We build a workshop crane rated for 2,000 kg at the hook, and its boom is raised by a hand-pumped hydraulic bottle jack.
We want a jack of our own for it, 1,200 a year.

1. **Load.** The boom's leverage puts up to 70 kN on the jack. The bracket under the jack swings with the boom, so the load stays along the jack's axis. The jack works close to upright.
2. **Travel.** With the boom down, its pin is 470 mm above the bracket. The jack must raise it by at least 250 mm.
3. **Boom end.** A 22 mm pin to ISO 2341 sits in a fork 54 mm wide. The fork's cheeks reach 15 mm from the pin's centre. There is 35 mm of free room around that centre.
4. **Bracket.** It is flat, 230 x 145 mm, and the foot must sit wholly on it, unbolted. For 100 mm in front of the bracket, controls may hang 25 mm below its face. Beyond that the space is clear.
5. **Effort.** Our handle is a 20 mm bar, 600 mm long, with its last 45 mm turned to 16 mm. Full load must need no more than 130 N at its end.
6. **Speed.** Under a light load, 250 mm of travel must take no more than 170 handle strokes.
7. **Overload.** The jack must not push with more than 95 kN. Its protection must never let a load down.
8. **Lowering.** The control opens fully within 3 turns and cannot come out. Fully open under full load, the jack sinks at no more than 100 mm/s.
9. **Holding.** Full load sinks by no more than 1 mm in 10 minutes.
10. **Mass.** No more than 30 kg with oil.
11. **Surroundings.** Dusty workshop, 0 to 40 °C. Users top up the oil with ordinary tools.
12. **Cost.** No more than €150 each ex works, with little money tied up in tooling.

# The design

**What 70 kN asks of the bore**

The bore sets the pressure, and pressure sets nearly everything else. A 63 mm bore has 3,117 mm², so 70 kN needs 22.5 MPa. A 50 mm bore would save oil and steel, but needs 35.7 MPa. A relief valve set 22% above that would open at 43.5 MPa, beyond the 40 MPa rating of the stock cup seal. I take 63 mm.

The stroke is 280 mm, which sweeps 0.87 litre. The ram's foot rests 12 mm above the bracket and its pin hole is 458 mm higher, which gives the 470 mm asked for.

**One handle, two pumps**

The handle turns a socket about a pivot 26 mm behind the plunger, and the plunger moves 25.8 mm. At 130 N, one pump could push with 130 x 600 / 26 = 3,000 N. That allows a 13 mm plunger, which lifts 1.1 mm a stroke and needs about 228 strokes for 250 mm. The brief allows 170, so one pump cannot do both jobs.

I use two, side by side:

- The 12 mm power pump needs 22.5 MPa x 113 mm² x 26 / 600 = 110 N at full load.
- The 16 mm fast pump lifts 1.66 mm a stroke, so 250 mm takes 151 strokes.

Sockets, links and lugs are the same for both pumps, which serves the cost limit.

**Tubes on a drilled plate**

A cast base could carry both barrels in one piece. It would need a pattern, and porosity would threaten every pressure passage. At 1,200 a year and €150, I prefer S355 flat bar, 207 x 130 x 20 mm, with straight drilled passages. The barrels, lugs and reservoir are welded on.

The reservoir is 114.3 mm pipe around the cylinder, so no hoses are needed. The ring between pipe and cylinder has 4,457 mm². Between the fill hole and the strainer there is about 225 mm of oil, or 1.0 litre, against the 0.87 litre swept.

The cylinder is S355 tube, 75 mm outside, screwed into a well in the base. Welding it would risk distorting the honed bore. At the thread root its wall sees about 185 MPa at the relief pressure, against a yield of 355 MPa.

**Where the oil is trapped**

One stepped bore per pump, drilled from the back edge, holds an 8 mm inlet ball and an 11 mm outlet ball. Both pumps feed one gallery. From there oil passes a holding ball and a slanted feed into the cylinder.

The overload valve could stand on the cylinder side, but a leaking seat would then lower the boom. I put it before the holding ball. Its spring presses a 3 mm ball on a 2 mm seat with 86 N, so it opens at 86 / 3.14 = 27.4 MPa. The ram then pushes with 85 kN.

**Letting the boom down**

A screwed stem with a 60° cone closes the return passage. A 1.5 mm throttle hole limits the speed: oil at about 148 m/s through 1.77 mm² is 0.26 litre/s, or 84 mm/s at the ram. A spring pin beside the stem's neck stops it after 2.65 turns, with its O-ring still in the bore.

The stem lies 8 mm above the underside, so a 57 mm knob sweeps 20.5 mm below the foot. A knob that stayed above the bracket could be only 16 mm across. The foot's front edge therefore stands at the bracket's edge.

**Ram, piston and end of stroke**

The ram is solid C45, 57.8 mm in diameter. It weighs about 9 kg, which the 30 kg limit allows, and a solid bar needs no welded ends. Its end narrows to 52 mm for the fork.

A cast-iron collar screwed on the ram guides it in the bore and meets the top nut at full stroke, so the cup seal and circlip carry no stop load. The nut is ductile iron. It also clamps the reservoir's gasket and holds the ram's O-ring, which keeps dust out. A groove and a hole in the nut vent the space above the collar to the reservoir.

**Sockets for a leaning user**

People lean on a handle when it stops, so I take 400 N, or 240 N·m, at both ends of the pump stroke. Downwards, the plunger lands on the barrel's floor. Upwards, a plate in the socket's tail meets a horn on the lug, square to the links.

Each socket is a pressed 3 mm saddle with a tube welded on as its mouth. The tube closes the ring where the handle presses down. Plungers and pivot sleeves are 42CrMo4.

**Making 1,200 a year**

- **Base:** sawn, with its well turned first. The long passages run close under the weld beads, so they are drilled and tapped in a jig after welding.
- **Reservoir and cylinder:** stock tube, turned. The cylinder's bore is honed.
- **Top nut:** sand cast, with 1.5° of draft on the hexagon, then turned.
- **Ram and plungers:** turned, cross-drilled and ground. The plungers are also chromed.
- **Barrels, collar, sleeves and valve body:** turned from bar.
- **Links, lugs and tail plates:** laser cut.
- **Dedicated tools:** mainly the saddle's press tool, the nut's pattern and the knob's mould. The phenolic knob is moulded over the stem's knurl.

Balls, seals, M6 class 10.9 bolts, plugs, strainer and breather are bought. Springs are coiled to size.

**Order of assembly**

1. Weld barrels, lugs and reservoir to the base, then drill the passages.
2. Fit balls, springs and plugs, then the bench-set overload valve and the strainer.
3. Screw in the release stem with its knob, and press in its stop pin.
4. Screw in the cylinder with a key in its top slots.
5. Build the piston on the ram, slide it in, and tighten the top nut over it.
6. Fit plungers, links and sockets.
7. Fill, bleed, test and paint.

**Check against the brief**

1. Load: met by calculation. 70 kN needs 22.5 MPa, and even at 27.4 MPa the cylinder's wall sees 185 MPa of its 355 MPa yield.
2. Travel: met, 280 mm against 250 mm, from a pin height of 470 mm.
3. Boom end: met. The 52 mm eye has 1 mm each side, and its corners stay within 32 mm of the pin's centre, where 35 mm is free. It stays narrow for 16 mm below that centre, past the cheeks' 15 mm. Its hole is 22.5 mm for the 22 mm pin.
4. Bracket: met, with a 207 x 130 mm foot on 230 x 145 mm and a knob reaching 20.5 mm below it, where 25 mm is allowed.
5. Effort: 110 N of the 130 N allowed, before friction on the power pump, to be tested. The fast pump needs about 195 N at full load, so users must change sockets.
6. Speed: met by calculation, 151 full strokes against 170.
7. Overload: 85 kN by calculation against 95 kN, with the valve unable to lower a load. The setting is to be tested.
8. Lowering: 2.65 turns of 3 and a fixed stop, met. The 84 mm/s, against 100 mm/s, is an estimate to be tested.
9. Holding: to be tested.
10. Mass: met, about 24 kg of 30 kg with oil by estimate.
11. Surroundings: the slotted fill plug meets the top-up need. Sealing against dust and running at 0 to 40 °C are to be tested.
12. Cost: not costed, so the €150 isn't shown. Parts, labour and tooling must be priced before release. Plate, pipe, shared pump parts and few dedicated tools serve it.

Weak spots, which stay open until release:

- **Socket mouth.** At 400 N on the handle it carries about 4 kN. In a 3.2 mm wall I estimate 445 MPa there, past the 355 MPa yield, and a user leaning on the handle could fall as the mouth gives way. The tube is therefore 30 mm outside, with a 4.5 mm wall. The stress goes with the mean radius and against the square of the wall, so I expect 445 x (12.75 / 11.85) x (3.2 / 4.5)² = 242 MPa. The mouth must be tested at 400 N before the design is released. A plain 20 mm bar enters only 24 mm and would bell the mouth, so the stepped handle is essential, and the crane's manual must say so.
- **Socket's rear pivot.** A user forcing the handle up with 400 N puts 12 kN on it. The bolt then bears on the 3 mm cheeks with 333 MPa, close to their yield of 355 MPa, so this needs a test too, and thicker cheeks if the holes stretch.
- **Well thread.** With the ram on its stop at relief pressure, it carries about 105 kN. I estimate 125 MPa in shear, where S355 yields at about 205 MPa, to be proved by test.
- **End stop.** Collar and nut meet on a narrow ring of 367 mm², so 85 kN gives 232 MPa. The softest ductile irons would yield there, so the nut's grade must still be named: EN-GJS-500-7, for one, yields at 320 MPa.

design.py (build123d, millimetres) builds the pieces and their assembly, and ends with product, the parts list, where each made piece names the folder of its shop programs. Its other words: bodies: what moves as one, the first standing still; joins: how the copies of a body hold; joints: a tree, each at 0 in the pose drawn; holds_by: the pair that keeps a setting, or hand, or load; stops: copies that meet at the end of a range; loops: pins that close a linkage; springs: their two ends; order: each copy with the way it comes from, and how far; show: about six seconds of the product at work; stands: false if it is held, hung or bolted down; mounted: what a wall, door or bench holds; part_of: the larger machine; carries: the load of its use; yearly: how many are made in a year; spec: the ratings, loads, sizes and flows of such a product. Part 1 of 2:

FILE: design.py
"""Twin-pump hydraulic ram for a 2 tonne workshop crane: 70 kN at 225 bar, 280 stroke."""
from math import asin, cos, degrees, pi, radians, sin, sqrt, tan

from build123d import *


# Base; the origin lies under the ram
LEFT, RIGHT, FRONT, BACK, BASE_T, EDGE_BREAK = -70, 137, -69, 61, 20, 0.5
WELL_DEPTH, RELIEF_D, RELIEF_W = 8, 76.2, 2.15  # with the ram on its stop the well's thread bears 105 kN, 125 MPa in shear
FLOOR = BASE_T - WELL_DEPTH
# Oil goes from the suction gallery through a pump's inlet and outlet balls to the pressure gallery, where the overload valve stands,
# and from there past the holding ball and along the feed into the cylinder; so the overload valve cannot lower a load
RELEASE_X, OIL_Z, VALVE_Z = -19, 8, 10  # the pumps' valves lie at VALVE_Z, the galleries at the height of the release stem
SUCTION_Y, PRESSURE_Y, GALLERY_L, PORT_D, PORT_OFFSET = -11, 20, 90, 4, 5
SUCTION_X, HOLDING_X, OVERLOAD_Y, RELEASE_PORT_Y, RETURN_Y = 44, 45, 6, -22, -40  # ports
FEED_X, FEED_Z, FEED_ANGLE, FEED_OUT, FEED_L = 67, 6.5, 45, 5, 67  # slants in from the back edge; its depths count from FEED_OUT outside it
THROTTLE_D = 1.5
# Screws as (thread, length)
VALVE_PLUG, GALLERY_PLUG, FEED_PLUG, SETTER, BREATHER = (14, 10), (10, 8), (8, 8), (8, 8), (5, 4)
PITCH = {14: 1.5, 10: 1, 8: 1, 5: 0.8}
STEM_THREAD_D, NOSE_D = 10, 8  # threads of the release stem and of the overload valve's body
DRILL_POINT = 1 / tan(radians(59))  # length of a drill's point for each mm of radius


def tapped(d, thread_depth, depth):
    return [(d, thread_depth), (d - PITCH[d], depth)]


# Stepped bores as (diameter, depth from the face), none over 11 diameters deep; each seat is the edge of a step, coined
CHECK_BORE = [*tapped(VALVE_PLUG[0], 12.5, 51), (9, 64), (6.5, 70)]
HOLDING_BORE = [*tapped(GALLERY_PLUG[0], 10, 33), (6.5, BACK - OVERLOAD_Y)]
GALLERY_BORE = tapped(GALLERY_PLUG[0], 10, GALLERY_L)
FEED_BORE = [(9, 10), *tapped(FEED_PLUG[0], 20, FEED_L)]
RELEASE_BORE = [(13, 7), (12, 16), *tapped(STEM_THREAD_D, 27, 32), (4.5, RELEASE_PORT_Y - FRONT)]
NOSE_BORE, NOSE_MOUTH_D = [(8.5, 2), *tapped(NOSE_D, 9.5, BASE_T - OIL_Z)], 9.2  # the mouth leads an O-ring in, and the valve's hexagon covers it all round
SUCTION_BORE = [(6, 7), (5.8, 13)]  # reamed for the strainer
INLET_BALL, OUTLET_BALL, HOLDING_BALL, OVERLOAD_BALL, BALL_LIFT, OVERLOAD_LIFT = 8, 11, 8, 3, 1.2, 0.8
# Springs as (wire, outside diameter, active coils, preload travel)
INLET_SPRING, OUTLET_SPRING, HOLDING_SPRING, OVERLOAD_SPRING = (0.4, 6.4, 5, 1.8), (0.8, 10, 10, 5), (0.6, 7, 8, 3), (1.3, 6.6, 9, 4)
STRAINER_D, STRAINER_H, STRAINER_STEM, STRAINER_BARB = 10, 9, 5, 0.1

# The overload valve is set on the bench to 86 N, 275 bar on its seat, and then stands out of reach in the reservoir
BODY_AF, BODY_H, NOSE_L, NOSE_RELIEF_D, NOSE_RELIEF_W, SPILL_D, SPILL_Z = 10, 34, 8, 6.1, 2, 3, 5.5
OVERLOAD_BORE = [*tapped(SETTER[0], 9.5, 30.5), (2, BODY_H + NOSE_L)]
CAP_D, CAP_T, CAP_PIN_D, CAP_L, CAP_DIMPLE = 6, 3, 3.6, 7, 1.5  # cap between ball and spring

# Reservoir, cylinder and top nut
TANK_D, TANK_WALL, TANK_H, TANK_NECK_D, TANK_NECK_H = 114.3, 4, 312, 111, 8
GASKET_BORE, GASKET_T = 104, 1  # the nut clamps a gasket on the faced rim, so the pipe's bore may stay raw
BREATHER_Z = 297  # at the back, 60 above the oil, which is filled to the fill hole with the ram down
FILL_Z, FILL_D, FILL_PITCH, FILL_PLUG_L, FILL_WASHER_T = 236, 8, 1.25, 10, 1
FILL_BOSS_D, FILL_BOSS_L, FILL_BOSS_SINK = 14, 9, 0.5  # carries the plug's thread inside the wall
NUT_Z = BASE_T + TANK_H + GASKET_T
FLANGE_D, FLANGE_T, HEX_AF, HEX_H, HEX_CHAMFER, HEX_TURN, NUT_MOUTH = 111, 14, 86, 22, 6, 7, 1.2
NUT_H = FLANGE_T + HEX_H
SPIGOT_L, BOSS_D, BOSS_L, NUT_STOP, RAM_RING_Z = 4, 90, 22, 2, 29  # underside and inside of the nut
VENT_GROOVE_D, VENT_GROOVE_W, VENT_D, VENT_R = 84, 3, 3, 41  # the room over the piston opens to the reservoir through the nut
BORE, CYLINDER_D, CYLINDER_PITCH, FOOT_THREAD, TOP_THREAD = 63, 75, 1.5, 11, 27
FOOT_GROOVE_D, FOOT_GROOVE_W, FOOT_GROOVE_H, FOOT_CORD = 65, 2.6, 1.5, 2  # the O-ring is stretched onto the groove's inner wall
SLOT_W, SLOT_H = 10, 4  # two slots in the top end take a flat key from above, for 250 N m
MOUTH_D, MOUTH_DEPTH, MOUTH_LEAD = 65.5, 4.5, 3.5  # keeps the cup's lip off the slots, and leads it in
CYLINDER_L = NUT_Z + NUT_STOP - 1 - FLOOR
BIG_CORD, BIG_GROOVE_W, SQUEEZED = 3, 3.7, 0.8  # an O-ring's room is 0.8 of its cord

# Ram and piston
RAM_D, RAM_PLAY, RAM_L, EYE_D, EYE_L, EYE_CONE = 58, 0.2, 476, 52, 34, 10
PIN_HOLE, PIN_DROP, RAM_TURN = 22.5, 18, -35  # a free fit on the crane's boom pin, ISO 2341 22 mm
PISTON_SEAT_D, COLLAR_H, BACKUP_H, CUP_H, CUP_WASHER_T, CUP_WASHER_Z = 48, 19, 4, 10, 3, 6
CUP_ROOM = 1  # the cup's housing is this much longer than the cup, so its lips stay free
# The stroke ends with the collar on the nut, and the overload valve then opens; the collar is screwed on, so cup and circlip stay unloaded
COLLAR_THREAD_D, COLLAR_PITCH, COLLAR_RELIEF_D, COLLAR_RELIEF_W, COLLAR_PLAY = 52, 1.5, 49.6, 3, 0.1
CLIP_SEAT_D, CLIP_GROOVE_D, CLIP_GROOVE_W, CLIP_T = 45, 42.5, 1.85, 1.75  # for DIN 471 45 x 1.75, which holds the washer against a step
STEP_Z = CUP_WASHER_Z + CUP_WASHER_T
CUP_Z = STEP_Z + CUP_ROOM / 2
BACKUP_Z = STEP_Z + CUP_H + CUP_ROOM
COLLAR_Z = BACKUP_Z + BACKUP_H
SHOULDER_Z = COLLAR_Z + COLLAR_H
STROKE = NUT_Z + NUT_STOP - FLOOR - SHOULDER_Z

# Pumps as (x, barrel diameter, bore)
FAST, POWER = (82, 25, 16), (123, 18, 12)
PUMPS = (FAST, POWER)
VALVE_X = (FAST[0] + PORT_OFFSET, POWER[0] - PORT_OFFSET)  # clear of the plugs in the edges
SPLAY = 8  # both sockets point the handle a little away from the ram
BARREL_H, BARREL_DEPTH, BARREL_SPIGOT_D, BARREL_SPIGOT_L, BARREL_CHAMFER = 80, 55, 15, 2.5, 0.5
BARREL_SEAT_H = BARREL_SPIGOT_L + 1.5  # oil crosses under the spigot to the port
REAM_STOCK, REAM_SHORT = 0.25, 0.5  # the reamer stops short of the drilled floor
PLUNGER_L, PLUNGER_PLAY, HEAD_D, HEAD_HALF, HEAD_CHAMFER = 66, 0.06, 16, 8, 2.5  # PLUNGER_L lies below the bolt
PUMP_CORD, PUMP_GROOVE_Z, PUMP_GROOVE_W, PUMP_BACKUP_T = 2, 4, 4, 1.3
PIVOT_Z, LEVER, LUG_PIVOT_Z = 118, 26, 50
BOLT_D, BOLT_HOLE, LONG_BOLT, SHORT_BOLT = 6, 6.2, 30, 25  # class 10.9; the nuts are set in threadlocker
LINK_T, LINK_L, LINK_EYE_R, LINK_FRONT, LINK_BACK = 5, PIVOT_Z - LUG_PIVOT_Z, 9, 6, 14
LUG_T, LUG_EYE_R, LUG_FRONT, LUG_BACK = 6, 11, 6, 26  # the foot reaches this far before and behind the bolt
SLEEVE_HOLE, SLEEVE_D, LINK_GAP = 9, 8.8, LUG_T + 0.5  # the bolts clamp sleeves, so the pivots stay free
# The socket takes the crane's handle, 600 long: a 20 mm bar in the mouth, with a 16 mm tip that reaches to the tail plate
SOCKET_D, SOCKET_T, SOCKET_W, SOCKET_AXIS = 26.9, 3, 23, 18
TUBE_D, TUBE_WALL = 30, 4.5  # the mouth bears 400 N on the handle at about 242 MPa; a 3.2 wall would yield
MOUTH_Y, FLARE_FROM, FLARE_TO, TAIL_Y = -39, -19, -6, 34
SEAM_Y = -25  # the socket is not rolled in one piece: a tube is welded to a pressed saddle
SKIRT_FRONT, SKIRT_BACK = 8, 11  # the cheeks reach this far below the bolts
# The stroke ends with the plunger on the barrel's floor, and with the tail plate on the lug's horn; both stops bear 400 N on the handle
# Plate and horn meet square to the links, so that the upper stop puts no side load on the plunger
TAIL_T, TAIL_LOW, TAIL_SET, TAIL_LIFT, HORN_FROM, HORN_TO, SOCKET_UP = 5, 7, 2.5, 0.6, 16, 28, 48
SOCKET_DOWN = degrees(asin((BASE_T + BARREL_H - BARREL_DEPTH + PLUNGER_L - PIVOT_Z) / LEVER))
LINK_LEAN = degrees(asin(LEVER * (1 - cos(radians(SOCKET_UP))) / LINK_L))
CHEEK_GAP = SOCKET_W - 2 * SOCKET_T
TAIL_TILT = SOCKET_UP + LINK_LEAN

TANK_WELD, BARREL_WELD = 3, 4  # legs of the fillets on the base, each laid all round in one run

# Release stem and knob
SHANK_D, STEM_L = 11.5, 90
NEEDLE_D, NEEDLE_TIP, NEEDLE_ANGLE, STEM_THREAD, STEM_RELIEF_D = 7, 2, 30, (10, 18), 8.4
STEM_D, STEM_PLAY, GLAND_Z, GLAND_END = RELEASE_BORE[1][0], 0.05, 20, 26.5
STEM_CORD, STEM_GROOVE_Z, STEM_GROOVE_W = 1.5, 22, 2
# A spring pin from below stands beside the neck, and stops the opened stem with its O-ring still in the bore
NECK_D, NECK_END, STOP_D, STOP_L, STOP_OFFSET, STOP_DEPTH = 9, 34, 4, 14, 6.7, 4.5
TURNS_OPEN = 2
KNOB_R, KNOB_VALLEY, LOBE_ANGLE, LOBE_T, KNOB_L, HUB_D, KNOB_TURN = 28.5, 15, 32, 11, 27, 23, -6
DISH_D, DISH_DEPTH, DRAFT = 20, 0.8, 1.5
KNURL_L = 22  # the knob is moulded over this knurled length; the knurl's teeth are not drawn
KNOB_Z = STEM_L - KNURL_L + KNOB_L - LOBE_T


def seat_depth(bore, step):
    """Depth of the edge at which that step of a bore starts."""
    (wide, depth), (narrow, _) = bore[step - 1], bore[step]
    return depth + (wide - narrow) / 2 * DRILL_POINT


def stand_off(ball, ring):
    """How far a ball's centre stays from a round edge that it rests on."""
    return sqrt(ball**2 - ring**2) / 2


def inside(spring):
    return spring[1] - 2 * spring[0]


# Where balls, springs and the needle come to rest
OUTLET_Y = BACK - seat_depth(CHECK_BORE, 2) + stand_off(OUTLET_BALL, CHECK_BORE[2][0])
INLET_Y = BACK - seat_depth(CHECK_BORE, 3) + stand_off(INLET_BALL, CHECK_BORE[3][0])
HOLDING_Y = BACK - seat_depth(HOLDING_BORE, 2) + stand_off(HOLDING_BALL, HOLDING_BORE[2][0])
OVERLOAD_Z = BASE_T + BODY_H - seat_depth(OVERLOAD_BORE, 2) + stand_off(OVERLOAD_BALL, OVERLOAD_BORE[2][0])
CAP_Z = OVERLOAD_Z + OVERLOAD_BALL / sqrt(2) - CAP_DIMPLE
INLET_SPAN = (INLET_Y + stand_off(INLET_BALL, inside(INLET_SPRING)), OUTLET_Y - stand_off(OUTLET_BALL, inside(INLET_SPRING)))
OUTLET_SPAN = (OUTLET_Y + stand_off(OUTLET_BALL, inside(OUTLET_SPRING)), BACK - VALVE_PLUG[1])
HOLDING_SPAN = (HOLDING_Y + stand_off(HOLDING_BALL, inside(HOLDING_SPRING)), BACK - GALLERY_PLUG[1])
OVERLOAD_SPAN = (CAP_Z + CAP_T, BASE_T + BODY_H - SETTER[1])
NEEDLE_L = (NEEDLE_D - NEEDLE_TIP) / 2 / tan(radians(NEEDLE_ANGLE))
NEEDLE_Y = FRONT + seat_depth(RELEASE_BORE, 4) + (RELEASE_BORE[4][0] - NEEDLE_TIP) / 2 / tan(radians(NEEDLE_ANGLE))
STEM_R = (STEM_D - STEM_PLAY) / 2
STEM_TRAVEL = NEEDLE_Y - GLAND_END - FRONT - STOP_DEPTH - stand_off(STOP_D, 2 * (STOP_OFFSET - STEM_R))

# Drillings of the base as (mouth, direction, steps)
X, Y, Z = Vector(1, 0, 0), Vector(0, 1, 0), Vector(0, 0, 1)
FEED_WAY = -X.rotate(Axis.Z, FEED_ANGLE)
FEED_MOUTH = Vector(FEED_X, BACK, FEED_Z) - FEED_WAY * FEED_OUT
STOP_MOUTH, OVERLOAD_PORT = (RELEASE_X - STOP_OFFSET, FRONT + STOP_DEPTH, 0), (HOLDING_X, OVERLOAD_Y)
NOSE_HOLE = ((*OVERLOAD_PORT, BASE_T), -Z, NOSE_BORE)
VALVE_HOLES = [((x, BACK, VALVE_Z), -Y, CHECK_BORE) for x in VALVE_X]
GALLERY_HOLES = [((RIGHT, SUCTION_Y, OIL_Z), -X, GALLERY_BORE), ((RIGHT, PRESSURE_Y, OIL_Z), -X, GALLERY_BORE),
                 ((HOLDING_X, BACK, OIL_Z), -Y, HOLDING_BORE)]
JIG_HOLES = [  # they run close under the beads, so they are drilled, reamed and tapped after welding
    *VALVE_HOLES, *GALLERY_HOLES,
    (FEED_MOUTH, FEED_WAY, FEED_BORE),
    (STOP_MOUTH, Z, [(STOP_D, STOP_L + 1)]),
    ((RELEASE_X, FRONT, OIL_Z), Y, RELEASE_BORE),
]
BARREL_SEATS = [(x, 0) for x, _, _ in PUMPS]
FEED_PORT = tuple(FEED_MOUTH + FEED_WAY * FEED_L)[:2]
OIL_PORTS = [*[(x, 0) for x in VALVE_X], (RELEASE_X, RETURN_Y), FEED_PORT]
THROTTLE_PORT = (RELEASE_X, RELEASE_PORT_Y)
SUCTION_PORT = (SUCTION_X, SUCTION_Y)


def half_section(*points):
    """A turned piece's outline as (radius, height), ready to revolve."""
    with BuildSketch(Plane.XZ) as sketch:
        Polygon(*points, align=None)
    return sketch.sketch


def make_ring(inner, outer, height, edge=0):
    with BuildPart() as ring:
        with BuildSketch():
            Circle(outer / 2)
            Circle(inner / 2, mode=Mode.SUBTRACT)
        extrude(amount=height)
        if edge:
            chamfer(ring.edges().filter_by(GeomType.CIRCLE), edge)
    return ring.part


def drilling(mouth, way, steps):
    """The room that the drills of a stepped hole leave."""
    with BuildPart() as hole:
        for d, depth in steps:
            revolve(half_section((0, 0), (d / 2, 0), (d / 2, depth), (0, depth + d / 2 * DRILL_POINT)), Axis.Z)
    return Plane(mouth, z_dir=way) * hole.part


def make_base():
    with BuildPart() as base:
        with Locations((LEFT, FRONT)):
            Box(RIGHT - LEFT, BACK - FRONT, BASE_T, align=Align.MIN)
        chamfer(base.edges().group_by(Axis.Z)[-1], EDGE_BREAK)
        with Locations((0, 0, BASE_T)):
            Hole(CYLINDER_D / 2, WELL_DEPTH)
        with Locations((0, 0, FLOOR + RELIEF_W / 2)):
            Cylinder(RELIEF_D / 2, RELIEF_W, mode=Mode.SUBTRACT)
        with Locations(*[(x, y, BASE_T) for x, y in BARREL_SEATS]):
            Hole(BARREL_SPIGOT_D / 2, BARREL_SEAT_H)
        for x, y in OIL_PORTS:
            add(drilling((x, y, BASE_T), -Z, [(PORT_D, BASE_T - OIL_Z)]), mode=Mode.SUBTRACT)
        add(drilling((*THROTTLE_PORT, BASE_T), -Z, [(THROTTLE_D, BASE_T - OIL_Z)]), mode=Mode.SUBTRACT)
        add(drilling((*SUCTION_PORT, BASE_T), -Z, SUCTION_BORE), mode=Mode.SUBTRACT)
        for hole in (NOSE_HOLE, *JIG_HOLES):
            add(drilling(*hole), mode=Mode.SUBTRACT)
        with Locations((*OVERLOAD_PORT, BASE_T)):
            CounterSinkHole(NOSE_BORE[0][0] / 2, NOSE_MOUTH_D / 2, NOSE_BORE[0][1], 90)
    return base.part


def make_reservoir():
    outer, inner = TANK_D / 2, TANK_D / 2 - TANK_WALL
    with BuildPart() as tank:
        with BuildSketch(Plane.XZ):
            with BuildLine():
                wall = Polyline((TANK_NECK_D / 2, TANK_H), (inner, TANK_H), (inner, 0), (outer, 0), (outer, TANK_H - TANK_NECK_H))
                TangentArc(wall @ 1, wall @ 0, tangent=(0, 1))  # the neck is turned, not rolled in
            make_face()
        revolve(axis=Axis.Z)
        with Locations(Plane((0, -outer, FILL_Z), z_dir=-Y)):
            Hole(FILL_BOSS_D / 2, 2 * TANK_WALL)
        with Locations(Plane((0, outer, BREATHER_Z), z_dir=Y)):
            Hole(BREATHER[0] / 2, 2 * TANK_WALL)
    return tank.part


def make_fill_boss():
    return make_ring(FILL_D, FILL_BOSS_D - 0.1, FILL_BOSS_L)


CYLINDER_MOUTH = [(MOUTH_D / 2, CYLINDER_L), (MOUTH_D / 2, CYLINDER_L - MOUTH_DEPTH), (BORE / 2, CYLINDER_L - MOUTH_DEPTH - MOUTH_LEAD)]


def make_cylinder():
    outer = CYLINDER_D / 2
    with BuildPart() as cylinder:
        revolve(half_section((BORE / 2, 0), (outer - 1, 0), (outer, 1), (outer, CYLINDER_L - 1), (outer - 1, CYLINDER_L), *CYLINDER_MOUTH), Axis.Z)
        add(make_ring(FOOT_GROOVE_D, FOOT_GROOVE_D + 2 * FOOT_GROOVE_W, FOOT_GROOVE_H), mode=Mode.SUBTRACT)
        with Locations((0, 0, CYLINDER_L)):
            Box(2 * CYLINDER_D, SLOT_W, 2 * SLOT_H, mode=Mode.SUBTRACT)
    return cylinder.part


def nut_crown():
    """The flange and the hexagon, whose faces stay as cast."""
    corner = HEX_AF / sqrt(3)
    with BuildPart() as crown:
        with BuildSketch(Plane.XY.offset(FLANGE_T)) as hexagon:
            RegularPolygon(corner, 6)
            fillet(hexagon.vertices(), 3)
        extrude(amount=HEX_H, taper=DRAFT)
        revolve(half_section((HEX_AF / 2 - 2, NUT_H), (corner, NUT_H - HEX_CHAMFER), (corner, NUT_H)), Axis.Z, mode=Mode.SUBTRACT)
        with BuildSketch():
            Circle(FLANGE_D / 2)
        extrude(amount=FLANGE_T)
        flange_top = crown.faces().filter_by(Plane.XY).sort_by_distance((corner + 3, 0, FLANGE_T))[0]
        fillet(flange_top.inner_wires()[0].edges(), 2)
    return crown.part


NUT_SPIGOT_D = GASKET_BORE - 0.2  # centres the gasket, and stays clear of the pipe
RAM_GROOVE_D = RAM_D + 2 * SQUEEZED * BIG_CORD
NUT_OUTSIDE = [(BOSS_D / 2 - 1, -BOSS_L), (BOSS_D / 2, 1 - BOSS_L), (BOSS_D / 2, -SPIGOT_L), (NUT_SPIGOT_D / 2 - 1, -SPIGOT_L),
               (NUT_SPIGOT_D / 2, 1 - SPIGOT_L), (NUT_SPIGOT_D / 2, 0), (FLANGE_D / 2, 0)]


def make_top_nut():
    with BuildPart() as nut:
        add(nut_crown())
        revolve(half_section((0, -BOSS_L), *NUT_OUTSIDE[:-1], (0, 0)), Axis.Z)
        with Locations((0, 0, NUT_H)):
            CounterSinkHole(RAM_D / 2, RAM_D / 2 + NUT_MOUTH, counter_sink_angle=90)
        revolve(half_section((0, -BOSS_L), (CYLINDER_D / 2, -BOSS_L), (CYLINDER_D / 2, NUT_STOP), (0, NUT_STOP)), Axis.Z, mode=Mode.SUBTRACT)
        with Locations((0, 0, NUT_STOP - VENT_GROOVE_W / 2)):
            Cylinder(VENT_GROOVE_D / 2, VENT_GROOVE_W, mode=Mode.SUBTRACT)
        add(drilling((0, VENT_R, -BOSS_L), Z, [(VENT_D, BOSS_L)]), mode=Mode.SUBTRACT)
        with Locations((0, 0, RAM_RING_Z)):
            Cylinder(RAM_GROOVE_D / 2, BIG_GROOVE_W, mode=Mode.SUBTRACT)
    return nut.part


RAM_R, SEAT_R, CLIP_R = (RAM_D - RAM_PLAY) / 2, (PISTON_SEAT_D - 0.05) / 2, (CLIP_SEAT_D - 0.05) / 2
RAM_FOOT = [(CLIP_R - 1, 0), (CLIP_R, 1), (CLIP_R, STEP_Z), (SEAT_R - 0.8, STEP_Z), (SEAT_R, STEP_Z + 1), (SEAT_R, COLLAR_Z),
            (COLLAR_THREAD_D / 2 - 1, COLLAR_Z), (COLLAR_THREAD_D / 2, COLLAR_Z + 1), (COLLAR_THREAD_D / 2, SHOULDER_Z), (RAM_R, SHOULDER_Z)]
RAM_EYE = [(RAM_R, RAM_L - EYE_L - EYE_CONE), (EYE_D / 2, RAM_L - EYE_L), (EYE_D / 2, RAM_L - 1), (EYE_D / 2 - 1, RAM_L)]

def make_ram():
    with BuildPart() as ram:
        revolve(half_section((0, 0), *RAM_FOOT, *RAM_EYE, (0, RAM_L)), Axis.Z)
        with Locations((0, 0, CUP_WASHER_Z - CLIP_GROOVE_W)):
            add(make_ring(CLIP_GROOVE_D, RAM_D, CLIP_GROOVE_W), mode=Mode.SUBTRACT)
        with Locations((0, 0, SHOULDER_Z - COLLAR_RELIEF_W)):
            add(make_ring(COLLAR_RELIEF_D, RAM_D, COLLAR_RELIEF_W), mode=Mode.SUBTRACT)
        with Locations(Plane.YZ.shift_origin((0, 0, RAM_L - PIN_DROP))):
            Hole(PIN_HOLE / 2)
    return ram.part


COLLAR_D, BACKUP_D = BORE - COLLAR_PLAY, BORE - 0.15


def make_guide_collar():
    return make_ring(COLLAR_THREAD_D, COLLAR_D, COLLAR_H, EDGE_BREAK)


def make_backup_ring():
    return make_ring(PISTON_SEAT_D, BACKUP_D, BACKUP_H)


def barrel_outline(pump):
    r, spigot = pump[1] / 2, BARREL_SPIGOT_D / 2 - 0.1
    return [(spigot, -BARREL_SPIGOT_L), (spigot, 0), (r, 0), (r, BARREL_H - BARREL_CHAMFER), (r - BARREL_CHAMFER, BARREL_H)]


def make_barrel(pump):
    bore = pump[2] / 2
    with BuildPart() as barrel:
        revolve(half_section((0, -BARREL_SPIGOT_L), *barrel_outline(pump), (bore + 0.6, BARREL_H), (bore, BARREL_H - 1), (0, BARREL_H - 1)), Axis.Z)
        with Locations((0, 0, BARREL_H)):
            CounterBoreHole(bore - REAM_STOCK, bore, BARREL_DEPTH - REAM_SHORT, BARREL_DEPTH)
            Hole(PORT_D / 2)
    return barrel.part


def make_fast_barrel():
    return make_barrel(FAST)


def make_power_barrel():
    return make_barrel(POWER)


def plunger_outline(pump):
    r, head, top = (pump[2] - PLUNGER_PLAY) / 2, (HEAD_D - PLUNGER_PLAY) / 2, PLUNGER_L + HEAD_HALF
    shoulder = [(r, PLUNGER_L - HEAD_HALF - 2), (head, PLUNGER_L - HEAD_HALF)] if r < head else []
    return [(r - 1, 0), (r, 1), *shoulder, (head, top - HEAD_CHAMFER), (head - HEAD_CHAMFER, top)]


def pump_groove_d(pump):
    return pump[2] - 2 * SQUEEZED * PUMP_CORD


def make_plunger(pump):
    with BuildPart() as plunger:
        revolve(half_section((0, 0), *plunger_outline(pump), (0, PLUNGER_L + HEAD_HALF)), Axis.Z)
        with Locations((0, 0, PUMP_GROOVE_Z)):
            add(make_ring(pump_groove_d(pump), HEAD_D, PUMP_GROOVE_W), mode=Mode.SUBTRACT)
        with Locations(Plane.YZ.shift_origin((0, 0, PLUNGER_L))):
            Hole(SLEEVE_HOLE / 2)
    return plunger.part


def make_fast_plunger():
    return make_plunger(FAST)


def make_power_plunger():
    return make_plunger(POWER)


def saddle_form(inset, front, back, depth):
    """A solid U, inset from the saddle's outer skin: wide enough for the handle in front, and narrowing to the cheeks."""
    with BuildPart() as form:
        for k in range(5):
            r = (SOCKET_D + SOCKET_W + (SOCKET_D - SOCKET_W) * cos(pi * k / 4)) / 4 - inset
            with BuildSketch(Plane.XZ.offset(-FLARE_FROM - (FLARE_TO - FLARE_FROM) * k / 4)):
                with BuildLine():
                    crown = CenterArc((0, SOCKET_AXIS), r, 0, 180)
                    Polyline(crown @ 1, (-r, SOCKET_AXIS - depth), (r, SOCKET_AXIS - depth), crown @ 0)
                make_face()
        loft()
        ends = form.faces().sort_by(Axis.Y)
        extrude(ends[0], FLARE_FROM - front, dir=(0, -1, 0))
        extrude(ends[-1], back - FLARE_TO, dir=(0, 1, 0))
    return form.part


def make_socket_saddle():
    """The origin is the plunger's bolt."""
    top = SOCKET_AXIS + SOCKET_D
    with BuildPart() as saddle:
        add(saddle_form(0, MOUTH_Y, TAIL_Y + 1, top))
        add(saddle_form(SOCKET_T, MOUTH_Y, TAIL_Y + 1, top), mode=Mode.SUBTRACT)
        with BuildSketch(Plane.YZ) as side:
            Polygon((SEAM_Y, top), (SEAM_Y, SOCKET_AXIS - SOCKET_D / 3), (FLARE_TO, -SKIRT_FRONT), (TAIL_Y, -SKIRT_BACK),
                    (TAIL_Y, top), align=None)
            fillet(side.vertices().sort_by(Axis.Y)[:2], 6)
            with Locations((0, 0), (LEVER, 0)):
                Circle(BOLT_HOLE / 2, mode=Mode.SUBTRACT)
        extrude(amount=SOCKET_D, both=True, mode=Mode.INTERSECT)
    return saddle.part


def make_socket_tube():
    return make_ring(TUBE_D - 2 * TUBE_WALL, TUBE_D, SEAM_Y - MOUTH_Y)


def make_tail_plate():
    """The origin is the centre of the round end, on the face toward the handle."""
    r = CHEEK_GAP / 2 - 0.1
    with BuildPart() as plate:
        with BuildSketch():
            with BuildLine():
                crown = ThreePointArc((0, -r), (r, 0), (0, r))
                Polyline(crown @ 1, (-TAIL_LOW, r), (-TAIL_LOW, -r), crown @ 0)
            make_face()
        extrude(amount=TAIL_T)
    return plate.part


def make_link():
    """x runs up from the lug's bolt, y toward the barrel."""
    with BuildPart() as link:
        with BuildSketch() as outline:
            with BuildLine():
                back = ThreePointArc((0, -LINK_EYE_R), (LINK_L / 2, -LINK_BACK), (LINK_L, -LINK_EYE_R))
                Polyline(back @ 1, (LINK_L, LINK_FRONT), (0, LINK_FRONT), back @ 0)
            make_face()
            with Locations((0, 0), (LINK_L, 0)):
                Circle(LINK_EYE_R)
            fillet(outline.vertices().filter_by_position(Axis.X, 1, LINK_L - 1).filter_by_position(Axis.Y, 1, LINK_EYE_R), 3)
            Circle(BOLT_HOLE / 2, mode=Mode.SUBTRACT)
            with Locations((LINK_L, 0)):
                Circle(SLEEVE_HOLE / 2, mode=Mode.SUBTRACT)
        extrude(amount=LINK_T)
    return link.part


def make_lug():
    """x runs up from the bolt, y toward the barrel; the horn rises between the links to where the tail plate comes."""
    foot = BASE_T - LUG_PIVOT_Z
    reach = LINK_L + Vector(SOCKET_AXIS + TAIL_LIFT, -TAIL_SET).rotate(Axis.Z, -TAIL_TILT).X - TAIL_T
    horn = [Vector(reach, -back).rotate(Axis.Z, LINK_LEAN) for back in (HORN_TO, HORN_FROM)]
    with BuildPart() as lug:
        with BuildSketch():
            Polygon((foot, LUG_FRONT), (foot, -LUG_BACK), *horn, (LINK_L - LINK_EYE_R, horn[1].Y), (0, LUG_FRONT), align=None)
            Circle(LUG_EYE_R)
            Circle(SLEEVE_HOLE / 2, mode=Mode.SUBTRACT)
        extrude(amount=LUG_T)
    return lug.part


def make_socket_sleeve():
    return make_ring(BOLT_HOLE, SLEEVE_D, CHEEK_GAP)


def make_lug_sleeve():
    return make_ring(BOLT_HOLE, SLEEVE_D, LINK_GAP)


STEM_GROOVE_D = STEM_D - 2 * SQUEEZED * STEM_CORD
STEM_NOSE = [(NEEDLE_TIP / 2, 0), (NEEDLE_D / 2, NEEDLE_L), (NEEDLE_D / 2, STEM_THREAD[0] - 1.5), (STEM_THREAD_D / 2, STEM_THREAD[0]),
             (STEM_THREAD_D / 2, GLAND_Z), (STEM_R - 0.5, GLAND_Z), (STEM_R, GLAND_Z + 0.5), (STEM_R, GLAND_END)]
STEM_SHANK = [(SHANK_D / 2, GLAND_END), (SHANK_D / 2, STEM_L - 1), (SHANK_D / 2 - 1, STEM_L)]


def make_release_stem():
    with BuildPart() as stem:
        revolve(half_section((0, 0), *STEM_NOSE, *STEM_SHANK, (0, STEM_L)), Axis.Z)
        with Locations((0, 0, STEM_THREAD[1])):
            add(make_ring(STEM_RELIEF_D, STEM_D, GLAND_Z - STEM_THREAD[1]), mode=Mode.SUBTRACT)
        with Locations((0, 0, STEM_GROOVE_Z)):
            add(make_ring(STEM_GROOVE_D, STEM_D, STEM_GROOVE_W), mode=Mode.SUBTRACT)
        with Locations((0, 0, GLAND_END)):
            add(make_ring(NECK_D, STEM_D, NECK_END - GLAND_END), mode=Mode.SUBTRACT)
    return stem.part


def knob_body():
    """z = 0 is the back of the lobes; the hub points down."""
    with BuildSketch() as lobes:
        with BuildLine():
            for a in (90, 210, 330):
                rim = [Vector(KNOB_R, 0).rotate(Axis.Z, a + b) for b in (-LOBE_ANGLE / 2, 0, LOBE_ANGLE / 2, 120 - LOBE_ANGLE / 2)]
                ThreePointArc(*rim[:3])
                ThreePointArc(rim[2], Vector(KNOB_VALLEY, 0).rotate(Axis.Z, a + 60), rim[3])
        make_face()
        fillet(lobes.vertices(), 1.5)
    with BuildPart() as knob:
        extrude(lobes.sketch, LOBE_T, dir=(0, 0, 1), taper=DRAFT)
        fillet(knob.edges().group_by(Axis.Z)[-1], 1)
        with BuildSketch():
            Circle(HUB_D / 2)
        extrude(amount=LOBE_T - KNOB_L, taper=DRAFT)
        dish = (DISH_D**2 / 4 + DISH_DEPTH**2) / (2 * DISH_DEPTH)
        with Locations(Location((0, 0, LOBE_T - DISH_DEPTH + dish), (90, 0, 0))):
            Sphere(dish, mode=Mode.SUBTRACT)
    return knob.part


def make_knob():
    with BuildPart() as knob:
        add(knob_body())
        add(Pos(0, 0, -KNOB_Z) * make_release_stem(), mode=Mode.SUBTRACT)
    return knob.part


NOSE = [(NOSE_D / 2 - 0.7, -NOSE_L), (NOSE_D / 2, 0.7 - NOSE_L), (NOSE_D / 2, 0)]


def make_overload_body():
    with BuildPart() as body:
        with BuildSketch():
            RegularPolygon(BODY_AF / 2, 6, major_radius=False)
        extrude(amount=BODY_H)
        revolve(half_section((0, -NOSE_L), *NOSE, (0, 0)), Axis.Z)
        with Locations((0, 0, -NOSE_RELIEF_W)):
            add(make_ring(NOSE_RELIEF_D, BODY_AF, NOSE_RELIEF_W), mode=Mode.SUBTRACT)
        add(drilling((0, 0, BODY_H), -Z, OVERLOAD_BORE), mode=Mode.SUBTRACT)
        with Locations(Plane.XZ.shift_origin((0, 0, SPILL_Z))):
            Hole(SPILL_D / 2)
    return body.part


CAP_OUTLINE = [(CAP_D / 2, 0), (CAP_D / 2, CAP_T), (CAP_PIN_D / 2, CAP_T), (CAP_PIN_D / 2, CAP_L)]


def make_spring_cap():
    with BuildPart() as cap:
        revolve(half_section((0, CAP_DIMPLE), (CAP_DIMPLE, 0), *CAP_OUTLINE, (0, CAP_L)), Axis.Z)
    return cap.part


def make_spring(spring, span):
    return make_ring(inside(spring), spring[1], span[1] - span[0])


def make_inlet_spring():
    return make_spring(INLET_SPRING, INLET_SPAN)


def make_outlet_spring():
    return make_spring(OUTLET_SPRING, OUTLET_SPAN)


def make_holding_spring():
    return make_spring(HOLDING_SPRING, HOLDING_SPAN)


def make_overload_spring():
    return make_spring(OVERLOAD_SPRING, OVERLOAD_SPAN)


# Bought parts
def make_hexagon(height):
    """Head or nut of an M6, 10 across flats."""
    with BuildPart() as hexagon:
        revolve(half_section((0, 0), (5, 0), (5.8, 0.6), (5.8, height - 0.6), (5, height), (0, height)), Axis.Z)
        with BuildSketch():
            RegularPolygon(5, 6, major_radius=False)
        extrude(amount=height, mode=Mode.INTERSECT)
    return hexagon.part


def shank(d, length):
    return half_section((0, 0), (d / 2, 0), (d / 2, 0.6 - length), (d / 2 - 0.6, -length), (0, -length))


def make_bolt(length):
    with BuildPart() as bolt:
        add(make_hexagon(4))
        revolve(shank(BOLT_D, length), Axis.Z)
    return bolt.part


def make_nut():
    with BuildPart() as nut:
        add(make_hexagon(5.2))
        Hole(BOLT_D / 2)
    return nut.part


def make_plug(d, length):
    """The 1:16 taper of a DIN 906 plug is drawn parallel"""
    with BuildPart() as plug:
        revolve(shank(d, length), Axis.Z)
        with BuildSketch():
            RegularPolygon(d / 4, 6, major_radius=False)
        extrude(amount=-0.39 * d, mode=Mode.SUBTRACT)
    return plug.part


def make_fill_plug():
    with BuildPart() as plug:
        Cylinder(6.5, 5, align=(Align.CENTER, Align.CENTER, Align.MIN))
        fillet(plug.edges().sort_by(Axis.Z)[-1], 2)
        with Locations((0, 0, 5)):
            Box(2, 13, 4, mode=Mode.SUBTRACT)
        revolve(shank(FILL_D, FILL_PLUG_L), Axis.Z)
    return plug.part


def make_breather():
    """Air passes through its head of sintered bronze."""
    with BuildPart() as breather:
        with BuildSketch():
            RegularPolygon(4, 6, major_radius=False)
        extrude(amount=4)
        revolve(shank(*BREATHER), Axis.Z)
        Cylinder(1.25, 2 * BREATHER[1], align=(Align.CENTER, Align.CENTER, Align.MAX), mode=Mode.SUBTRACT)
    return breather.part


def make_o_ring(bore, cord):
    return Torus((bore + cord) / 2, cord / 2)


def make_cup_seal():
    """Lips down, and drawn 0.8 into bore and ram; oil gets between them under the shorter, outer one."""
    a, b = SEAT_R, BORE / 2
    with BuildPart() as cup:
        revolve(half_section((a, CUP_H), (a, 4), (a - 0.8, 1), (a, 0), (a + 2, 0), (a + 3, 5), (b - 3, 5), (b - 2, 1),
                             (b, 1), (b + 0.8, 2), (b, 5), (b, CUP_H)), Axis.Z)
    return cup.part


def make_split_ring(inner, outer, height, gap):
    """Without the circlip's eyes or a back-up ring's scarf"""
    with BuildPart() as ring:
        add(make_ring(inner, outer, height))
        Box(outer, gap, 2 * height, align=(Align.MIN, Align.CENTER, Align.CENTER), mode=Mode.SUBTRACT)
    return ring.part


def make_fillet_weld(d, leg):
    with BuildPart() as bead:
        revolve(half_section((d / 2, 0), (d / 2 + leg, 0), (d / 2, leg)), Axis.Z)
    return bead.part


def make_strainer():
    root, crest = SUCTION_BORE[0][0] / 2 - STRAINER_BARB, SUCTION_BORE[0][0] / 2 + STRAINER_BARB
    barbs = [corner for z in (-STRAINER_STEM, -STRAINER_STEM / 2) for corner in ((root, z), (crest, z + 1), (crest, z + 2), (root, z + 2))]
    with BuildPart() as strainer:
        revolve(half_section((PORT_D / 2, -STRAINER_STEM), *barbs, (root, 0), (STRAINER_D / 2, 0), (STRAINER_D / 2, STRAINER_H),
                             (0, STRAINER_H), (0, STRAINER_H - 1), (PORT_D / 2, STRAINER_H - 1)), Axis.Z)
        with Locations((0, 0, STRAINER_H / 2)):
            Box(STRAINER_D, 2.5, 5, mode=Mode.SUBTRACT)
            Box(2.5, STRAINER_D, 5, mode=Mode.SUBTRACT)
    return strainer.part


def facing(at, way):
    """Places a piece with its z along way."""
    return Plane(at, x_dir=(0, 0, 1), z_dir=way).location


PUMP_X = [x for x, _, _ in PUMPS]
ACROSS, ALONG = X.rotate(Axis.Z, SPLAY), Y.rotate(Axis.Z, SPLAY)  # along the pivot bolts, and along the sockets
PLUNGER_Z = PIVOT_Z - PLUNGER_L
KNOB_DROP = 14.1  # the knob's lobes stand this far under the base; turning, they sweep 20.5 under it, past the edge of the crane's bracket
FILL_Y = FILL_BOSS_SINK - TANK_D / 2

if __name__ == "__main__":
    on_ram = Pos(0, 0, FLOOR) * Rot(0, 0, RAM_TURN)
    on_nut = Pos(0, 0, NUT_Z) * Rot(0, 0, HEX_TURN)
    on_stem = Plane((RELEASE_X, NEEDLE_Y, OIL_Z), x_dir=X, z_dir=-Y).location * Rot(0, 0, KNOB_TURN)
    on_pumps = on_fast, on_power = [Pos(x, 0, 0) * Rot(0, 0, SPLAY) for x in PUMP_X]
    ring_z, backup_z = PLUNGER_Z + PUMP_GROOVE_Z + 1.35, PLUNGER_Z + PUMP_GROOVE_Z + PUMP_GROOVE_W - PUMP_BACKUP_T
    links_half = LINK_GAP / 2 + LINK_T
    saddle, tube, tail_plate = make_socket_saddle(), make_socket_tube(), make_tail_plate()
    link, lug, socket_sleeve, lug_sleeve = make_link(), make_lug(), make_socket_sleeve(), make_lug_sleeve()
    long_bolt, short_bolt, nut = make_bolt(LONG_BOLT), make_bolt(SHORT_BOLT), make_nut()
    on_tail = Pos(0, LEVER + TAIL_SET, PIVOT_Z + SOCKET_AXIS + TAIL_LIFT) * Rot(TAIL_TILT - 90, 0, 0) * facing((0, 0, 0), Y)
    assembly = Compound(children=[
        make_base(),  # Base-1
        Pos(0, 0, BASE_T) * make_reservoir(),  # Reservoir-1
        Pos(0, 0, BASE_T) * make_fillet_weld(TANK_D, TANK_WELD),  # Reservoir weld-1
        facing((0, FILL_Y, BASE_T + FILL_Z), Y) * make_fill_boss(),  # Fill boss-1
        Pos(0, 0, FLOOR) * make_cylinder(),  # Cylinder-1
        Pos(0, 0, FLOOR + FOOT_GROOVE_H / 2) * make_o_ring(64, FOOT_CORD),  # Foot O-ring-1
        on_nut * make_top_nut(),  # Top nut-1
        on_nut * Pos(0, 0, -GASKET_T) * make_ring(GASKET_BORE, FLANGE_D, GASKET_T),  # Reservoir gasket-1
        on_nut * Pos(0, 0, RAM_RING_Z) * make_o_ring(57, BIG_CORD),  # Ram O-ring-1
        facing((0, FILL_Y, BASE_T + FILL_Z), -Y) * make_ring(FILL_D + 0.2, 12, FILL_WASHER_T),  # Fill washer-1
        facing((0, FILL_Y - FILL_WASHER_T, BASE_T + FILL_Z), -Y) * Rot(0, 0, 110) * make_fill_plug(),  # Fill plug-1
        facing((0, TANK_D / 2, BASE_T + BREATHER_Z), Y) * make_breather(),  # Breather-1
        Pos(*SUCTION_PORT, BASE_T) * make_strainer(),  # Strainer-1
        on_ram * make_ram(),  # Ram-1
        on_ram * Pos(0, 0, COLLAR_Z) * make_guide_collar(),  # Guide collar-1
        on_ram * Pos(0, 0, BACKUP_Z) * make_backup_ring(),  # Backup ring-1
        on_ram * Pos(0, 0, CUP_Z) * make_cup_seal(),  # Cup seal-1

        on_ram * Pos(0, 0, CUP_WASHER_Z) * make_ring(CLIP_SEAT_D, 55, CUP_WASHER_T),  # Cup washer-1

        on_ram * Pos(0, 0, CUP_WASHER_Z - CLIP_T) * make_split_ring(CLIP_GROOVE_D, 52, CLIP_T, 4),  # Circlip-1
        on_stem * make_release_stem(),  # Release stem-1
        on_stem * Pos(0, 0, STEM_GROOVE_Z + STEM_GROOVE_W / 2) * make_o_ring(9.5, STEM_CORD),  # Stem O-ring-1
        on_stem * Pos(0, 0, KNOB_Z) * make_knob(),  # Knob-1
        Pos(STOP_MOUTH) * Rot(0, 0, 180) * make_split_ring(2.4, STOP_D, STOP_L, 0.6),  # Stop pin-1
        on_fast * Pos(0, 0, BASE_T) * make_fast_barrel(),  # Fast barrel-1
        on_power * Pos(0, 0, BASE_T) * make_power_barrel(),  # Power barrel-1
        on_fast * Pos(0, 0, BASE_T) * make_fillet_weld(FAST[1], BARREL_WELD),  # Fast barrel weld-1
        on_power * Pos(0, 0, BASE_T) * make_fillet_weld(POWER[1], BARREL_WELD),  # Power barrel weld-1
        on_fast * Pos(0, 0, PLUNGER_Z) * make_fast_plunger(),  # Fast plunger-1
        on_power * Pos(0, 0, PLUNGER_Z) * make_power_plunger(),  # Power plunger-1
        on_fast * Pos(0, 0, ring_z) * make_o_ring(12.5, PUMP_CORD),  # Fast O-ring-1
        on_power * Pos(0, 0, ring_z) * make_o_ring(8.5, PUMP_CORD),  # Power O-ring-1
        on_fast * Pos(0, 0, backup_z) * make_split_ring(pump_groove_d(FAST), FAST[2], PUMP_BACKUP_T, 0.3),  # Fast backup ring-1
        on_power * Pos(0, 0, backup_z) * make_split_ring(pump_groove_d(POWER), POWER[2], PUMP_BACKUP_T, 0.3),  # Power backup ring-1
        *[on * Pos(0, 0, PIVOT_Z) * saddle for on in on_pumps],  # Socket saddle
        *[on * facing((0, MOUTH_Y, PIVOT_Z + SOCKET_AXIS), Y) * tube for on in on_pumps],  # Socket tube
        *[on * on_tail * tail_plate for on in on_pumps],  # Tail plate
        *[on * facing((-LUG_T / 2, LEVER, LUG_PIVOT_Z), X) * lug for on in on_pumps],  # Lug
        *[on * facing((dx, LEVER, LUG_PIVOT_Z), X) * link for on in on_pumps for dx in (-links_half, LINK_GAP / 2)],  # Link
        *[on * facing((-CHEEK_GAP / 2, y, PIVOT_Z), X) * socket_sleeve for on in on_pumps for y in (0, LEVER)],  # Socket sleeve
        *[on * facing((-LINK_GAP / 2, LEVER, LUG_PIVOT_Z), X) * lug_sleeve for on in on_pumps],  # Lug sleeve
        *[on * facing((SOCKET_W / 2, y, PIVOT_Z), X) * long_bolt for on in on_pumps for y in (0, LEVER)],  # Socket bolt
        *[on * facing((-SOCKET_W / 2, y, PIVOT_Z), -X) * nut for on in on_pumps for y in (0, LEVER)],  # Socket nut
        *[on * facing((links_half, LEVER, LUG_PIVOT_Z), X) * short_bolt for on in on_pumps],  # Lug bolt
        *[on * facing((-links_half, LEVER, LUG_PIVOT_Z), -X) * nut for on in on_pumps],  # Lug nut
        *[Pos(x, INLET_Y, VALVE_Z) * Sphere(INLET_BALL / 2) for x in VALVE_X],  # Inlet ball
        *[Pos(x, OUTLET_Y, VALVE_Z) * Sphere(OUTLET_BALL / 2) for x in VALVE_X],  # Outlet ball
        *[facing((x, INLET_SPAN[0], VALVE_Z), Y) * make_inlet_spring() for x in VALVE_X],  # Inlet spring
        *[facing((x, OUTLET_SPAN[0], VALVE_Z), Y) * make_outlet_spring() for x in VALVE_X],  # Outlet spring
        Pos(HOLDING_X, HOLDING_Y, OIL_Z) * Sphere(HOLDING_BALL / 2),  # Holding ball-1
        facing((HOLDING_X, HOLDING_SPAN[0], OIL_Z), Y) * make_holding_spring(),  # Holding spring-1
        Pos(*OVERLOAD_PORT, BASE_T) * make_overload_body(),  # Overload body-1
        Pos(*OVERLOAD_PORT, BASE_T - NOSE_RELIEF_W / 2) * make_o_ring(6, STEM_CORD),  # Overload O-ring-1
        Pos(*OVERLOAD_PORT, OVERLOAD_Z) * Sphere(OVERLOAD_BALL / 2),  # Overload ball-1
        Pos(*OVERLOAD_PORT, CAP_Z) * make_spring_cap(),  # Spring cap-1
        Pos(*OVERLOAD_PORT, OVERLOAD_SPAN[0]) * make_overload_spring(),  # Overload spring-1
        Pos(*OVERLOAD_PORT, BASE_T + BODY_H) * make_plug(*SETTER),  # Overload screw-1
        *[facing(mouth, -way) * make_plug(*VALVE_PLUG) for mouth, way, _ in VALVE_HOLES],  # Valve plug
        *[facing(mouth, -way) * make_plug(*GALLERY_PLUG) for mouth, way, _ in GALLERY_HOLES],  # Gallery plug
        facing(FEED_MOUTH + FEED_WAY * FEED_BORE[0][1], -FEED_WAY) * make_plug(*FEED_PLUG),  # Feed plug-1
    ])
    assembly.move(Pos(0, 0, KNOB_DROP))

# The outside is sprayed once, after assembly, with knob, breather and all running faces masked; here each piece lists its own coat
BLUE, STEEL = "#2c6a90 paint", "steel"


def point(x, y, z):
    return Vector(x, y, z + KNOB_DROP)


def made(name, material, finish, **more):
    return {name: {"folder": name.lower().replace(" ", "_"), "material": material, "finish": finish, **more}}


def bought(name, what, **more):
    return {name: {"bought": what, **more}}


def thread(male, d, pitch, start, end):
    return {"male": male, "d": d, "pitch": pitch, "from": list(start), "to": list(end)}


def screw(name, what, size, grams, finish=BLUE, material="steel"):
    d, length = size
    return bought(name, f"{what} M{d}x{PITCH[d]}x{length}", material=material, finish=finish, grams=grams,
                  threads=[thread(True, d, PITCH[d], (0, 0, 0), (0, 0, -length))])


def put(*copies, way=Z, travel=30):
    return {"put": list(copies), "from": way, "travel": travel}


def pump_bodies(n, name):
    """Copies are numbered by pump: 1 is the fast one, 2 the power one."""
    return {
        f"{name} plunger": [f"{name.title()} {part}-1" for part in ("plunger", "O-ring", "backup ring")],
        f"{name} socket": [f"Socket saddle-{n}", f"Socket tube-{n}", f"Tail plate-{n}",
                           *[f"Socket {part}-{k}" for part in ("sleeve", "bolt", "nut") for k in (2 * n - 1, 2 * n)]],
        f"{name} links": [f"Link-{2 * n - 1}", f"Link-{2 * n}", f"Lug sleeve-{n}", f"Lug bolt-{n}", f"Lug nut-{n}"],
        f"{name} inlet": [f"Inlet ball-{n}"],
        f"{name} outlet": [f"Outlet ball-{n}"],
    }


def ball_joint(name, at, axis=Y, lift=BALL_LIFT):
    """No stop: flow and spring set the lift"""
    return {"name": name, "type": "slide", "on": "frame", "moves": name, "at": point(*at), "axis": axis, "range": [0, lift], "holds_by": "load"}


def pump_joints(name, x, valve_x):
    return [
        {"name": f"{name} stroke", "type": "slide", "on": "frame", "moves": f"{name} plunger", "at": point(x, 0, PLUNGER_Z), "axis": Z},
        {"name": f"{name} pump", "type": "hinge", "on": f"{name} plunger", "moves": f"{name} socket", "at": point(x, 0, PIVOT_Z), "axis": -ACROSS,
         "range": [SOCKET_DOWN, SOCKET_UP], "holds_by": [f"{name.title()} O-ring-1", f"{name.title()} barrel-1"]},
        {"name": f"{name} swing", "type": "hinge", "on": "frame", "moves": f"{name} links", "at": point(x, 0, LUG_PIVOT_Z) + ALONG * LEVER, "axis": ACROSS},
        ball_joint(f"{name} inlet", (valve_x, INLET_Y, VALVE_Z)), ball_joint(f"{name} outlet", (valve_x, OUTLET_Y, VALVE_Z)),
    ]


def pump_stops(n, name):
    return [{"joint": f"{name} pump", "at": SOCKET_DOWN, "between": [f"{name.title()} plunger-1", f"{name.title()} barrel-1"]},
            {"joint": f"{name} pump", "at": SOCKET_UP, "between": [f"Tail plate-{n}", f"Lug-{n}"]}]


def pump_springs(n, name, x):
    return [{"copy": f"Inlet spring-{n}", "from": [f"{name} inlet", point(x, INLET_SPAN[0], VALVE_Z)], "to": [f"{name} outlet", point(x, INLET_SPAN[1], VALVE_Z)]},
            {"copy": f"Outlet spring-{n}", "from": [f"{name} outlet", point(x, OUTLET_SPAN[0], VALVE_Z)], "to": ["frame", point(x, OUTLET_SPAN[1], VALVE_Z)]}]


def pump_order(n, name):
    plunger, ring, backup = pump_bodies(n, name)[f"{name} plunger"]
    front, rear = 2 * n - 1, 2 * n
    lug_end, socket_end = SHORT_BOLT - LINK_GAP - 2 * LINK_T + 0.5, LONG_BOLT - SOCKET_W + 0.5
    return [
        {"group": f"{name} plunger", "steps": [{"put": [plunger]}, put(backup, way=-Z, travel=10), put(ring, way=-Z, travel=10)]},
        put(f"@{name} plunger", travel=60),
        put(f"Lug sleeve-{n}", way=ACROSS, travel=12), put(f"Socket sleeve-{front}", way=ACROSS, travel=20),
        {"group": f"{name} links", "steps": [{"put": [f"Socket sleeve-{rear}"]}, put(f"Link-{front}", way=-ACROSS), put(f"Link-{rear}", way=ACROSS)]},
        {"group": f"{name} socket", "steps": [
            {"put": [f"Socket saddle-{n}"]}, put(f"Socket tube-{n}", way=-ALONG), put(f"Tail plate-{n}", way=ALONG), put(f"@{name} links", way=-Z),
            put(f"Socket bolt-{rear}", way=ACROSS, travel=35), put(f"Socket nut-{rear}", way=-ACROSS)]},
        put(f"@{name} socket", travel=90),
        {"put": [f"Lug bolt-{n}"], "path": [ACROSS * (SHORT_BOLT + 0.2), ALONG * 60]},
        {"put": [f"Lug nut-{n}"], "path": [ACROSS * -lug_end, ALONG * 60]},
        put(f"Socket bolt-{front}", way=ACROSS, travel=35),
        {"put": [f"Socket nut-{front}"], "path": [ACROSS * -socket_end, Z * 60]},
    ]


def strokes(name, heights):
    return [step for height in heights for step in (
        {"move": {f"{name} pump": SOCKET_UP, f"{name} inlet": BALL_LIFT, f"{name} outlet": 0, "holding": 0}, "seconds": 0.4},
        {"move": {f"{name} pump": SOCKET_DOWN, f"{name} inlet": 0, f"{name} outlet": BALL_LIFT, "holding": BALL_LIFT, "lift": height}, "seconds": 0.5})]


RATED_N = 70000
RATED_BAR = round(10 * RATED_N / (pi * BORE**2 / 4))
HANDLE_NM = RATED_N * (FAST[2] / BORE) ** 2 * LEVER / 1000  # 195 N on the handle; either socket may meet its stops with it
NAMED_PUMPS = [(1, "fast", FAST), (2, "power", POWER)]
IN_TANK, IN_CYLINDER = point(*SUCTION_PORT, BASE_T - STRAINER_STEM - 1), point(*FEED_PORT, FLOOR + 2)
RELEASE_STOP = 360 * STEM_TRAVEL / PITCH[STEM_THREAD_D]

product = {
    "name": "Twin-pump hydraulic crane ram",
    "yearly": 1200,
    "part_of": "workshop crane", "stands": False, "mounted": ["Base-1"],  # not bolted: it stands in the crane's cradle
    "pieces": {
        **made("Base", "structural steel S355", BLUE, threads=[
            thread(False, CYLINDER_D, CYLINDER_PITCH, (0, 0, BASE_T), (0, 0, FLOOR + RELIEF_W)),
            thread(False, STEM_THREAD_D, PITCH[STEM_THREAD_D], *[(RELEASE_X, FRONT + depth, OIL_Z) for _, depth in RELEASE_BORE[1:3]]),
            thread(False, NOSE_D, PITCH[NOSE_D], *[(*OVERLOAD_PORT, BASE_T - depth) for _, depth in NOSE_BORE[:2]])]),
        **made("Reservoir", "mild steel S235", BLUE),
        **made("Fill boss", "mild steel S235", BLUE, threads=[thread(False, FILL_D, FILL_PITCH, (0, 0, 0), (0, 0, FILL_BOSS_L))]),
        **made("Cylinder", "structural steel S355", STEEL, threads=[
            thread(True, CYLINDER_D, CYLINDER_PITCH, (0, 0, 0), (0, 0, FOOT_THREAD)),
            thread(True, CYLINDER_D, CYLINDER_PITCH, (0, 0, CYLINDER_L - TOP_THREAD), (0, 0, CYLINDER_L))]),
        **made("Top nut", "ductile iron", BLUE, threads=[thread(False, CYLINDER_D, CYLINDER_PITCH, (0, 0, -BOSS_L), (0, 0, NUT_STOP - VENT_GROOVE_W))]),
        **made("Ram", "steel C45", BLUE, threads=[thread(True, COLLAR_THREAD_D, COLLAR_PITCH, (0, 0, COLLAR_Z), (0, 0, SHOULDER_Z - COLLAR_RELIEF_W))]),
        **made("Guide collar", "cast iron", "cast iron", threads=[thread(False, COLLAR_THREAD_D, COLLAR_PITCH, (0, 0, 0), (0, 0, COLLAR_H))]),
        **made("Backup ring", "acetal (POM)", "white plastic"),
        **made("Fast barrel", "structural steel S355", BLUE),
        **made("Power barrel", "structural steel S355", BLUE),
        **made("Fast plunger", "alloy steel 42CrMo4", "chrome"),  # plungers and sleeves are cut from quenched and tempered bar
        **made("Power plunger", "alloy steel 42CrMo4", "chrome"),
        **made("Socket saddle", "structural steel S355", BLUE),
